**Background**

Workshops that run milling motors need to hold round-shank cutters, drills and reamers in standard ER16 chucks. The holding piece wears and is bought singly. We want our own ER16 collet for shanks from 8 to 9 mm; chuck, nut and tool already exist.

**Goals**

- Grip any plain h6 shank from 8 to 9 mm, along at least 22 mm.
- Open again unaided, and come out of the chuck with the nut.
- Hold 8 Nm on any shank in the range, with either nut.
- Run out no more than 0.02 mm, measured on a test bar 25 mm from the front face.
- Run at 25,000 rpm.
- Survive 2,000 full clampings.
- Cost less than 8 dollars to make, at 20,000 a year.

**Constraints**

- Fit ISO 15488 chucks and nuts. Positions are from the collet's front face, when open.
- Socket: 8° a side, 16 mm across at its mouth, which lies at 10.3 mm; at least 22 mm deep from the mouth.
- Nut seat: 30° a side, up to 17 mm across, within the first 4 mm.
- Nut lip: pulls at 4 mm, and needs 2.7 mm of clear length behind that, down to 13.8 mm across; corner radii up to 0.4 mm clear it.
- Nuts: M22 x 1.5, tightened to 56 Nm at most, and slim M19 x 1, tightened to 24 Nm.
- Coolant, fine chips and damp workshop air.
- The maker is a small precision toolmaking shop. Its thinnest cutting wheel for hard metal is 0.8 mm, and its milling machine has no powered rotary axis.

# The design

**What the chuck leaves me to decide**

The socket and nut fix most of the outside. I have to decide how a steel-hard grip shrinks by 1 mm on the diameter, stays parallel and springs back.

First, the loads. With the usual torque factor of 0.2, the standard nut at 56 Nm pushes with 56 / (0.2 x 0.022) = 12.7 kN; I design for 13 kN. The slim nut at 24 Nm gives only 24 / (0.2 x 0.019) = 6.3 kN, so it sets the worst case for grip. At a friction of 0.15, whose angle is 8.5°, the 8° taper turns that into 6.3 / tan 16.5° = 21.3 kN on the shank. On an 8 mm shank this holds 21.3 kN x 0.15 x 4 mm = 12.8 Nm. Friction alone covers the 8 Nm asked for, so I need no key or flat.

The same friction has a drawback. The tangent of 8° is 0.14, less than 0.15, so the collet can stick in its socket. The nut has to pull it out.

**Closing 1 mm and staying parallel**

The simplest collet is a sleeve slit from one end. Its uncut end cannot close, so an 8 mm shank would sit there in a 9 mm hole, held at one end only. That fails the 22 mm grip.

Separate steel jaws bonded in rubber would close parallel. They need a mould, a bonding step and several ground pieces, which is hard to fit under 8 dollars.

I choose one steel sleeve slit alternately from both ends. The wall becomes a zigzag of 16 beams, joined in turn at front and rear. Each beam bends a little, and the bore can shrink over its whole length.

The slot count follows from the circumference. Closing by 1 mm takes up 3.14 mm. At either end only the slots open there can give it. Six slots of 0.5 mm give 3.0 mm, which is too little. Eight give 4.0 mm, and each still has about 0.11 mm left on an 8 mm shank. Twelve from each end would leave beams only 0.68 mm wide at the bore and add half as many cuts again. With eight, the beams are 28.3 / 16 - 0.5 = 1.27 mm wide. Even spacing, 22.5° from slot to slot, also keeps the mass balanced at 25,000 rpm.

The front slots stop 3 mm short of the rear end, measured on the taper. The rear slots run forward through the head and stop on the nose cone, 1.7 mm behind the face. Each ends in the arc of a 32 mm saw, so the webs are longer at the bore: about 4.2 mm at the rear and 5.0 mm at the front. I plunge the saw deeper for the front slots, 5.5 mm past the bore's surface against 2.5 mm, because the rear wall is thin and a shallow cut would draw its web out into a longer, sharper tip. The two sets overlap by 18.3 mm at the bore and 22.8 mm at the outside, and the beams bend over that length.

**Fitting the socket, nut and shank**

Closing by 1 mm drives the collet 0.5 / tan 8° = 3.6 mm into the socket. With a length of 27.5 mm, 17.2 mm lies behind the gauge plane, so the rear end goes 20.8 mm deep at most. The socket has 22 mm.

The bore is 9 mm, ground to +0.02, with a 30° lead-in to 9.3 mm at each end. The nose starts at 12.7 mm across and reaches 17 mm just before the head ends, which leaves a land of about 0.3 mm instead of a knife edge. The flat front face has room for a size mark.

Behind the head is a groove with a 13.8 mm root and 0.3 mm fillets. Its front wall, at 4 mm, is what the nut's lip pulls on. I make it 3.2 mm wide, 0.5 mm more than the lip needs, and that length comes off the large end of the taper. A 0.2 mm chamfer eases that end, and one of 0.3 mm leads the rear into the socket.

The groove is also the weakest section for the nut's thrust. The ring between 13.8 and 9 mm has 85.95 mm²; sixteen slots take 16 x 0.5 x 2.4 = 19.2 mm². The mean stress is 13,000 / 66.7 = 195 N/mm².

**Steel that bends and wears**

The beams must spring and the cones must resist scoring, so I want a through-hardened spring steel: 50CrV4 or 65Mn, bought as annealed bar and tempered to about 48 to 52 HRC. A sintered blank would still need its fitting faces ground, and I trust bar more in fatigue. The 17 mm head with 0.15 mm a side for grinding comes out of 18 mm bar. The bar is the only thing bought in.

**Slitting without losing the shape**

Slitting last, after hardening, would avoid handling a springy part. But the shop's thinnest wheel for hard steel is 0.8 mm. Sixteen such slots leave 15.5 mm of gripping circumference, against 20.3 mm with 0.5 mm slots. Five from each end would keep the 20.3 mm, but in beams 1.6 times as wide that each bend 1.6 times as far, at about 2.6 times the bending stress. Wire erosion could cut narrow slots in hard steel, but cutting sixteen slots a piece that slowly does not suit the cost aim. So I saw the slots while the steel is soft.

That raises the next problem. I estimate that about 250 N of radial force closes the free collet by the full 1 mm. Then 40 N moves the bore by 0.16 mm, eight times the runout allowed. It cannot be ground like that, and the quench could distort it.

The answer is to turn a holding ring on a thin neck at each end of the blank. The slots run out in the necks and leave the rings whole, so the blank stays a closed cage. The order is:

1. Turn the cones, groove, bore, necks and rings.
2. Saw the slots in a hand-indexed fixture, an opposite pair at each of eight positions.
3. Harden and temper with the rings on.
4. Grind the bore, clamping the blank endwise by its rings.
5. Grind taper and nose in one holding, on a mandrel in the ground bore, so that their runout comes from one set-up.
6. Cut off the rings on the same mandrel and finish the end faces.
7. Tumble, wash, oil, check on a test bar, and mark.

There is nothing to assemble at the works. The user tips the collet into the nut until the lip clicks into the groove, starts the nut on the chuck, inserts the shank and tightens.

**Check against the brief**

- Shanks from 8 to 9 mm: met; 3.14 mm of the 4.0 mm of slot is used at each end.
- Grip along 22 mm: the bore is 27.0 mm long between its lead-ins. How evenly it closes is to be tested.
- Opening and release: the groove gives the nut its pull. Full spring-back is to be tested.
- 8 Nm: met by calculation, 12.8 Nm in the worst case. The friction is to be confirmed by test.
- Runout of 0.02 mm: to be tested.
- 25,000 rpm: the slots are evenly spaced; balance is to be tested.
- 2,000 clampings: to be tested. I expect the sharp tip of each web, where the saw's arc meets the bore, to yield locally at the first full closing. So this stays open: the strain and fatigue life at the tips must be worked out before release, and if they fall short of 2,000 closings, the saw must plunge deeper to blunt them.
- Nut thrust: the mean stress at the groove is 195 N/mm² against a yield of about 1,500. With the squeeze and the bending of the beams added, it is to be tested.
- Chuck and nut fit: met on angles (8° and 30° a side), diameters (16 mm at 10.3 mm, head 17 mm, groove 13.8 mm) and depth (20.8 mm of the 22 mm). On an 8 mm shank the wide groove leaves the first 0.7 mm of the socket bare.
- Coolant, chips and damp: the bare steel depends on a film of oil, and the open slots need brushing out at each change. To be tested.
- 8 dollars at 20,000 a year: not costed. One piece, ordinary bar and soft sawing serve it; eight hand-indexed positions a piece work against it. The minutes for sawing and grinding, and the hardening, have to be priced before the design is released.

design.py (build123d, millimetres) builds the pieces and their assembly, and ends with product, the parts list, where each made piece names the folder of its shop programs. Its other words: order: each copy with the way it comes from, and how far; part_of: the larger machine; yearly: how many are made in a year; spec: the ratings, loads, sizes and flows of such a product.

FILE: design.py
"""ER16 spring collet for 9 to 8 mm shanks: one piece of hardened and ground spring steel."""
from math import cos, radians, sqrt, tan

from build123d import *


# The collet's axis is z; the front face is at z = 0 and the body lies below it.
LENGTH = 27.5
BORE_D = 9  # for an h6 tool shank; runs straight through
MOUTH_D = 9.3  # a small lead-in breaks the bore's edge; the same at the rear
MOUTH_ANGLE = 30

# Head: the 30 degree seat of an ER16 nut (ISO 15488) bears on its cone.
FACE_D = 12.7
HEAD_D = 17
HEAD_LENGTH = 4
NOSE_ANGLE = 30

# Groove: the nut's lip lies in it and pulls the collet out of the chuck.
GROOVE_D = 13.8
GROOVE_WIDTH = 3.2
GROOVE_FILLET = 0.3

# Taper: seats in an ER16 chuck (ISO 15488), whose mouth is at the gauge diameter.
TAPER_ANGLE = 8
GAUGE_D = 16
GAUGE_BEHIND_HEAD = 6.3
SHOULDER_CHAMFER = 0.2
REAR_CHAMFER = 0.3

# Slots: cut in turn from the two ends, so that the wall is one zigzag spring.
# Closing the bore by 1 takes 3.14 of the 4 that the slots leave open at either end.
SLOTS = 8  # from each end
SLOT_WIDTH = 0.5
FRONT_WEB = 1.7  # left on the nose cone by a rear slot
REAR_WEB = 3  # left on the taper by a front slot
SAW_D = 32  # each slot ends in the saw's arc
REAR_SAW_DIP = 2.5  # how far the saw reaches into the bore for a rear slot
FRONT_SAW_DIP = 5.5  # deeper for a front slot, so that the thin rear web ends bluntly

ROLL = 22.5

SLOT_PITCH = 360 / SLOTS
SHOULDER_Z = -HEAD_LENGTH - GROOVE_WIDTH
LAND_Z = -(HEAD_D - FACE_D) / 2 / tan(radians(NOSE_ANGLE))
MOUTH_LENGTH = (MOUTH_D - BORE_D) / 2 / tan(radians(MOUTH_ANGLE))
FRONT_SAW_OFFSET = BORE_D / 2 - FRONT_SAW_DIP + SAW_D / 2
REAR_SAW_OFFSET = BORE_D / 2 - REAR_SAW_DIP + SAW_D / 2


def nose_r(z):
    return FACE_D / 2 - z * tan(radians(NOSE_ANGLE))


def taper_r(z):
    return GAUGE_D / 2 + (z + HEAD_LENGTH + GAUGE_BEHIND_HEAD) * tan(radians(TAPER_ANGLE))


def saw_lead(offset, r):
    """How far ahead of its centre the saw cuts at radius r, with that centre at offset from the axis."""
    return sqrt((SAW_D / 2) ** 2 - (offset - r) ** 2)


# Where the saw's centre stops along the axis.
FRONT_SLOT_STOP = REAR_WEB - LENGTH + saw_lead(FRONT_SAW_OFFSET, taper_r(REAR_WEB - LENGTH))
REAR_SLOT_STOP = -FRONT_WEB - saw_lead(REAR_SAW_OFFSET, nose_r(-FRONT_WEB))


def saw_cut(offset, open_end, stop):
    """One slot: what the saw sweeps from an end face to its stop."""
    with BuildPart() as cut:
        with BuildSketch(Plane.XZ):
            with Locations((offset, (open_end + stop) / 2)):
                SlotCenterToCenter(abs(stop - open_end), SAW_D, rotation=90)
        extrude(amount=SLOT_WIDTH / 2, both=True)
    return cut.part


def make_collet():
    front_slot = saw_cut(FRONT_SAW_OFFSET, 0, FRONT_SLOT_STOP)
    rear_slot = saw_cut(REAR_SAW_OFFSET, -LENGTH, REAR_SLOT_STOP)
    with BuildPart() as collet:
        with BuildSketch(Plane.XZ) as wall:
            Polygon(
                (BORE_D / 2, MOUTH_LENGTH - LENGTH),
                (MOUTH_D / 2, -LENGTH),
                (taper_r(-LENGTH), -LENGTH),
                (taper_r(SHOULDER_Z), SHOULDER_Z),
                (GROOVE_D / 2, SHOULDER_Z),
                (GROOVE_D / 2, -HEAD_LENGTH),
                (HEAD_D / 2, -HEAD_LENGTH),
                (HEAD_D / 2, LAND_Z),
                (FACE_D / 2, 0),
                (MOUTH_D / 2, 0),
                (BORE_D / 2, -MOUTH_LENGTH),
                align=None,
            )
            fillet(wall.vertices().filter_by_position(Axis.X, GROOVE_D / 2, GROOVE_D / 2), GROOVE_FILLET)
            chamfer(wall.vertices().sort_by_distance((taper_r(SHOULDER_Z), SHOULDER_Z))[0], SHOULDER_CHAMFER)
            chamfer(wall.vertices().sort_by_distance((taper_r(-LENGTH), -LENGTH))[0], REAR_CHAMFER)
        revolve(axis=Axis.Z)
        with PolarLocations(0, SLOTS):
            add(front_slot, mode=Mode.SUBTRACT)
        with PolarLocations(0, SLOTS, start_angle=SLOT_PITCH / 2):
            add(rear_slot, mode=Mode.SUBTRACT)
    return collet.part


LYING = Pos(0, 0, taper_r(0) * cos(radians(TAPER_ANGLE))) * Rot(0, TAPER_ANGLE - 90, 0) * Rot(0, 0, ROLL - 90)
GAUGE_PLANE = Plane(LYING * Pos(0, 0, -HEAD_LENGTH - GAUGE_BEHIND_HEAD))

if __name__ == "__main__":
    assembly = Compound(children=[
        LYING * make_collet(),  # Collet-1
    ])

product = {
    "name": "ER16 spring collet, 9 mm",
    "yearly": 20000,
    "part_of": "ER16 collet chuck of a milling motor",
    # The grade is 50CrV4 or 65Mn, bought as annealed bar and not as hard strip
    "pieces": {"Collet": {"folder": "collet", "material": "spring steel", "finish": "ground steel"}},
    "order": [{"put": ["Collet-1"]}],
    "spec": {
        "size": [None, HEAD_D, None],
        "grams": 16,
        # The nut's thrust at 56 Nm; it acts all round the nose cone, and the chuck's socket takes it
        "loads": [{"on": "Collet-1", "newtons": 13000, "way": list(-GAUGE_PLANE.z_dir)}],
        "mates": [["Collet-1", "ER16 collet", list(GAUGE_PLANE.origin), list(GAUGE_PLANE.z_dir)]],
    },
}
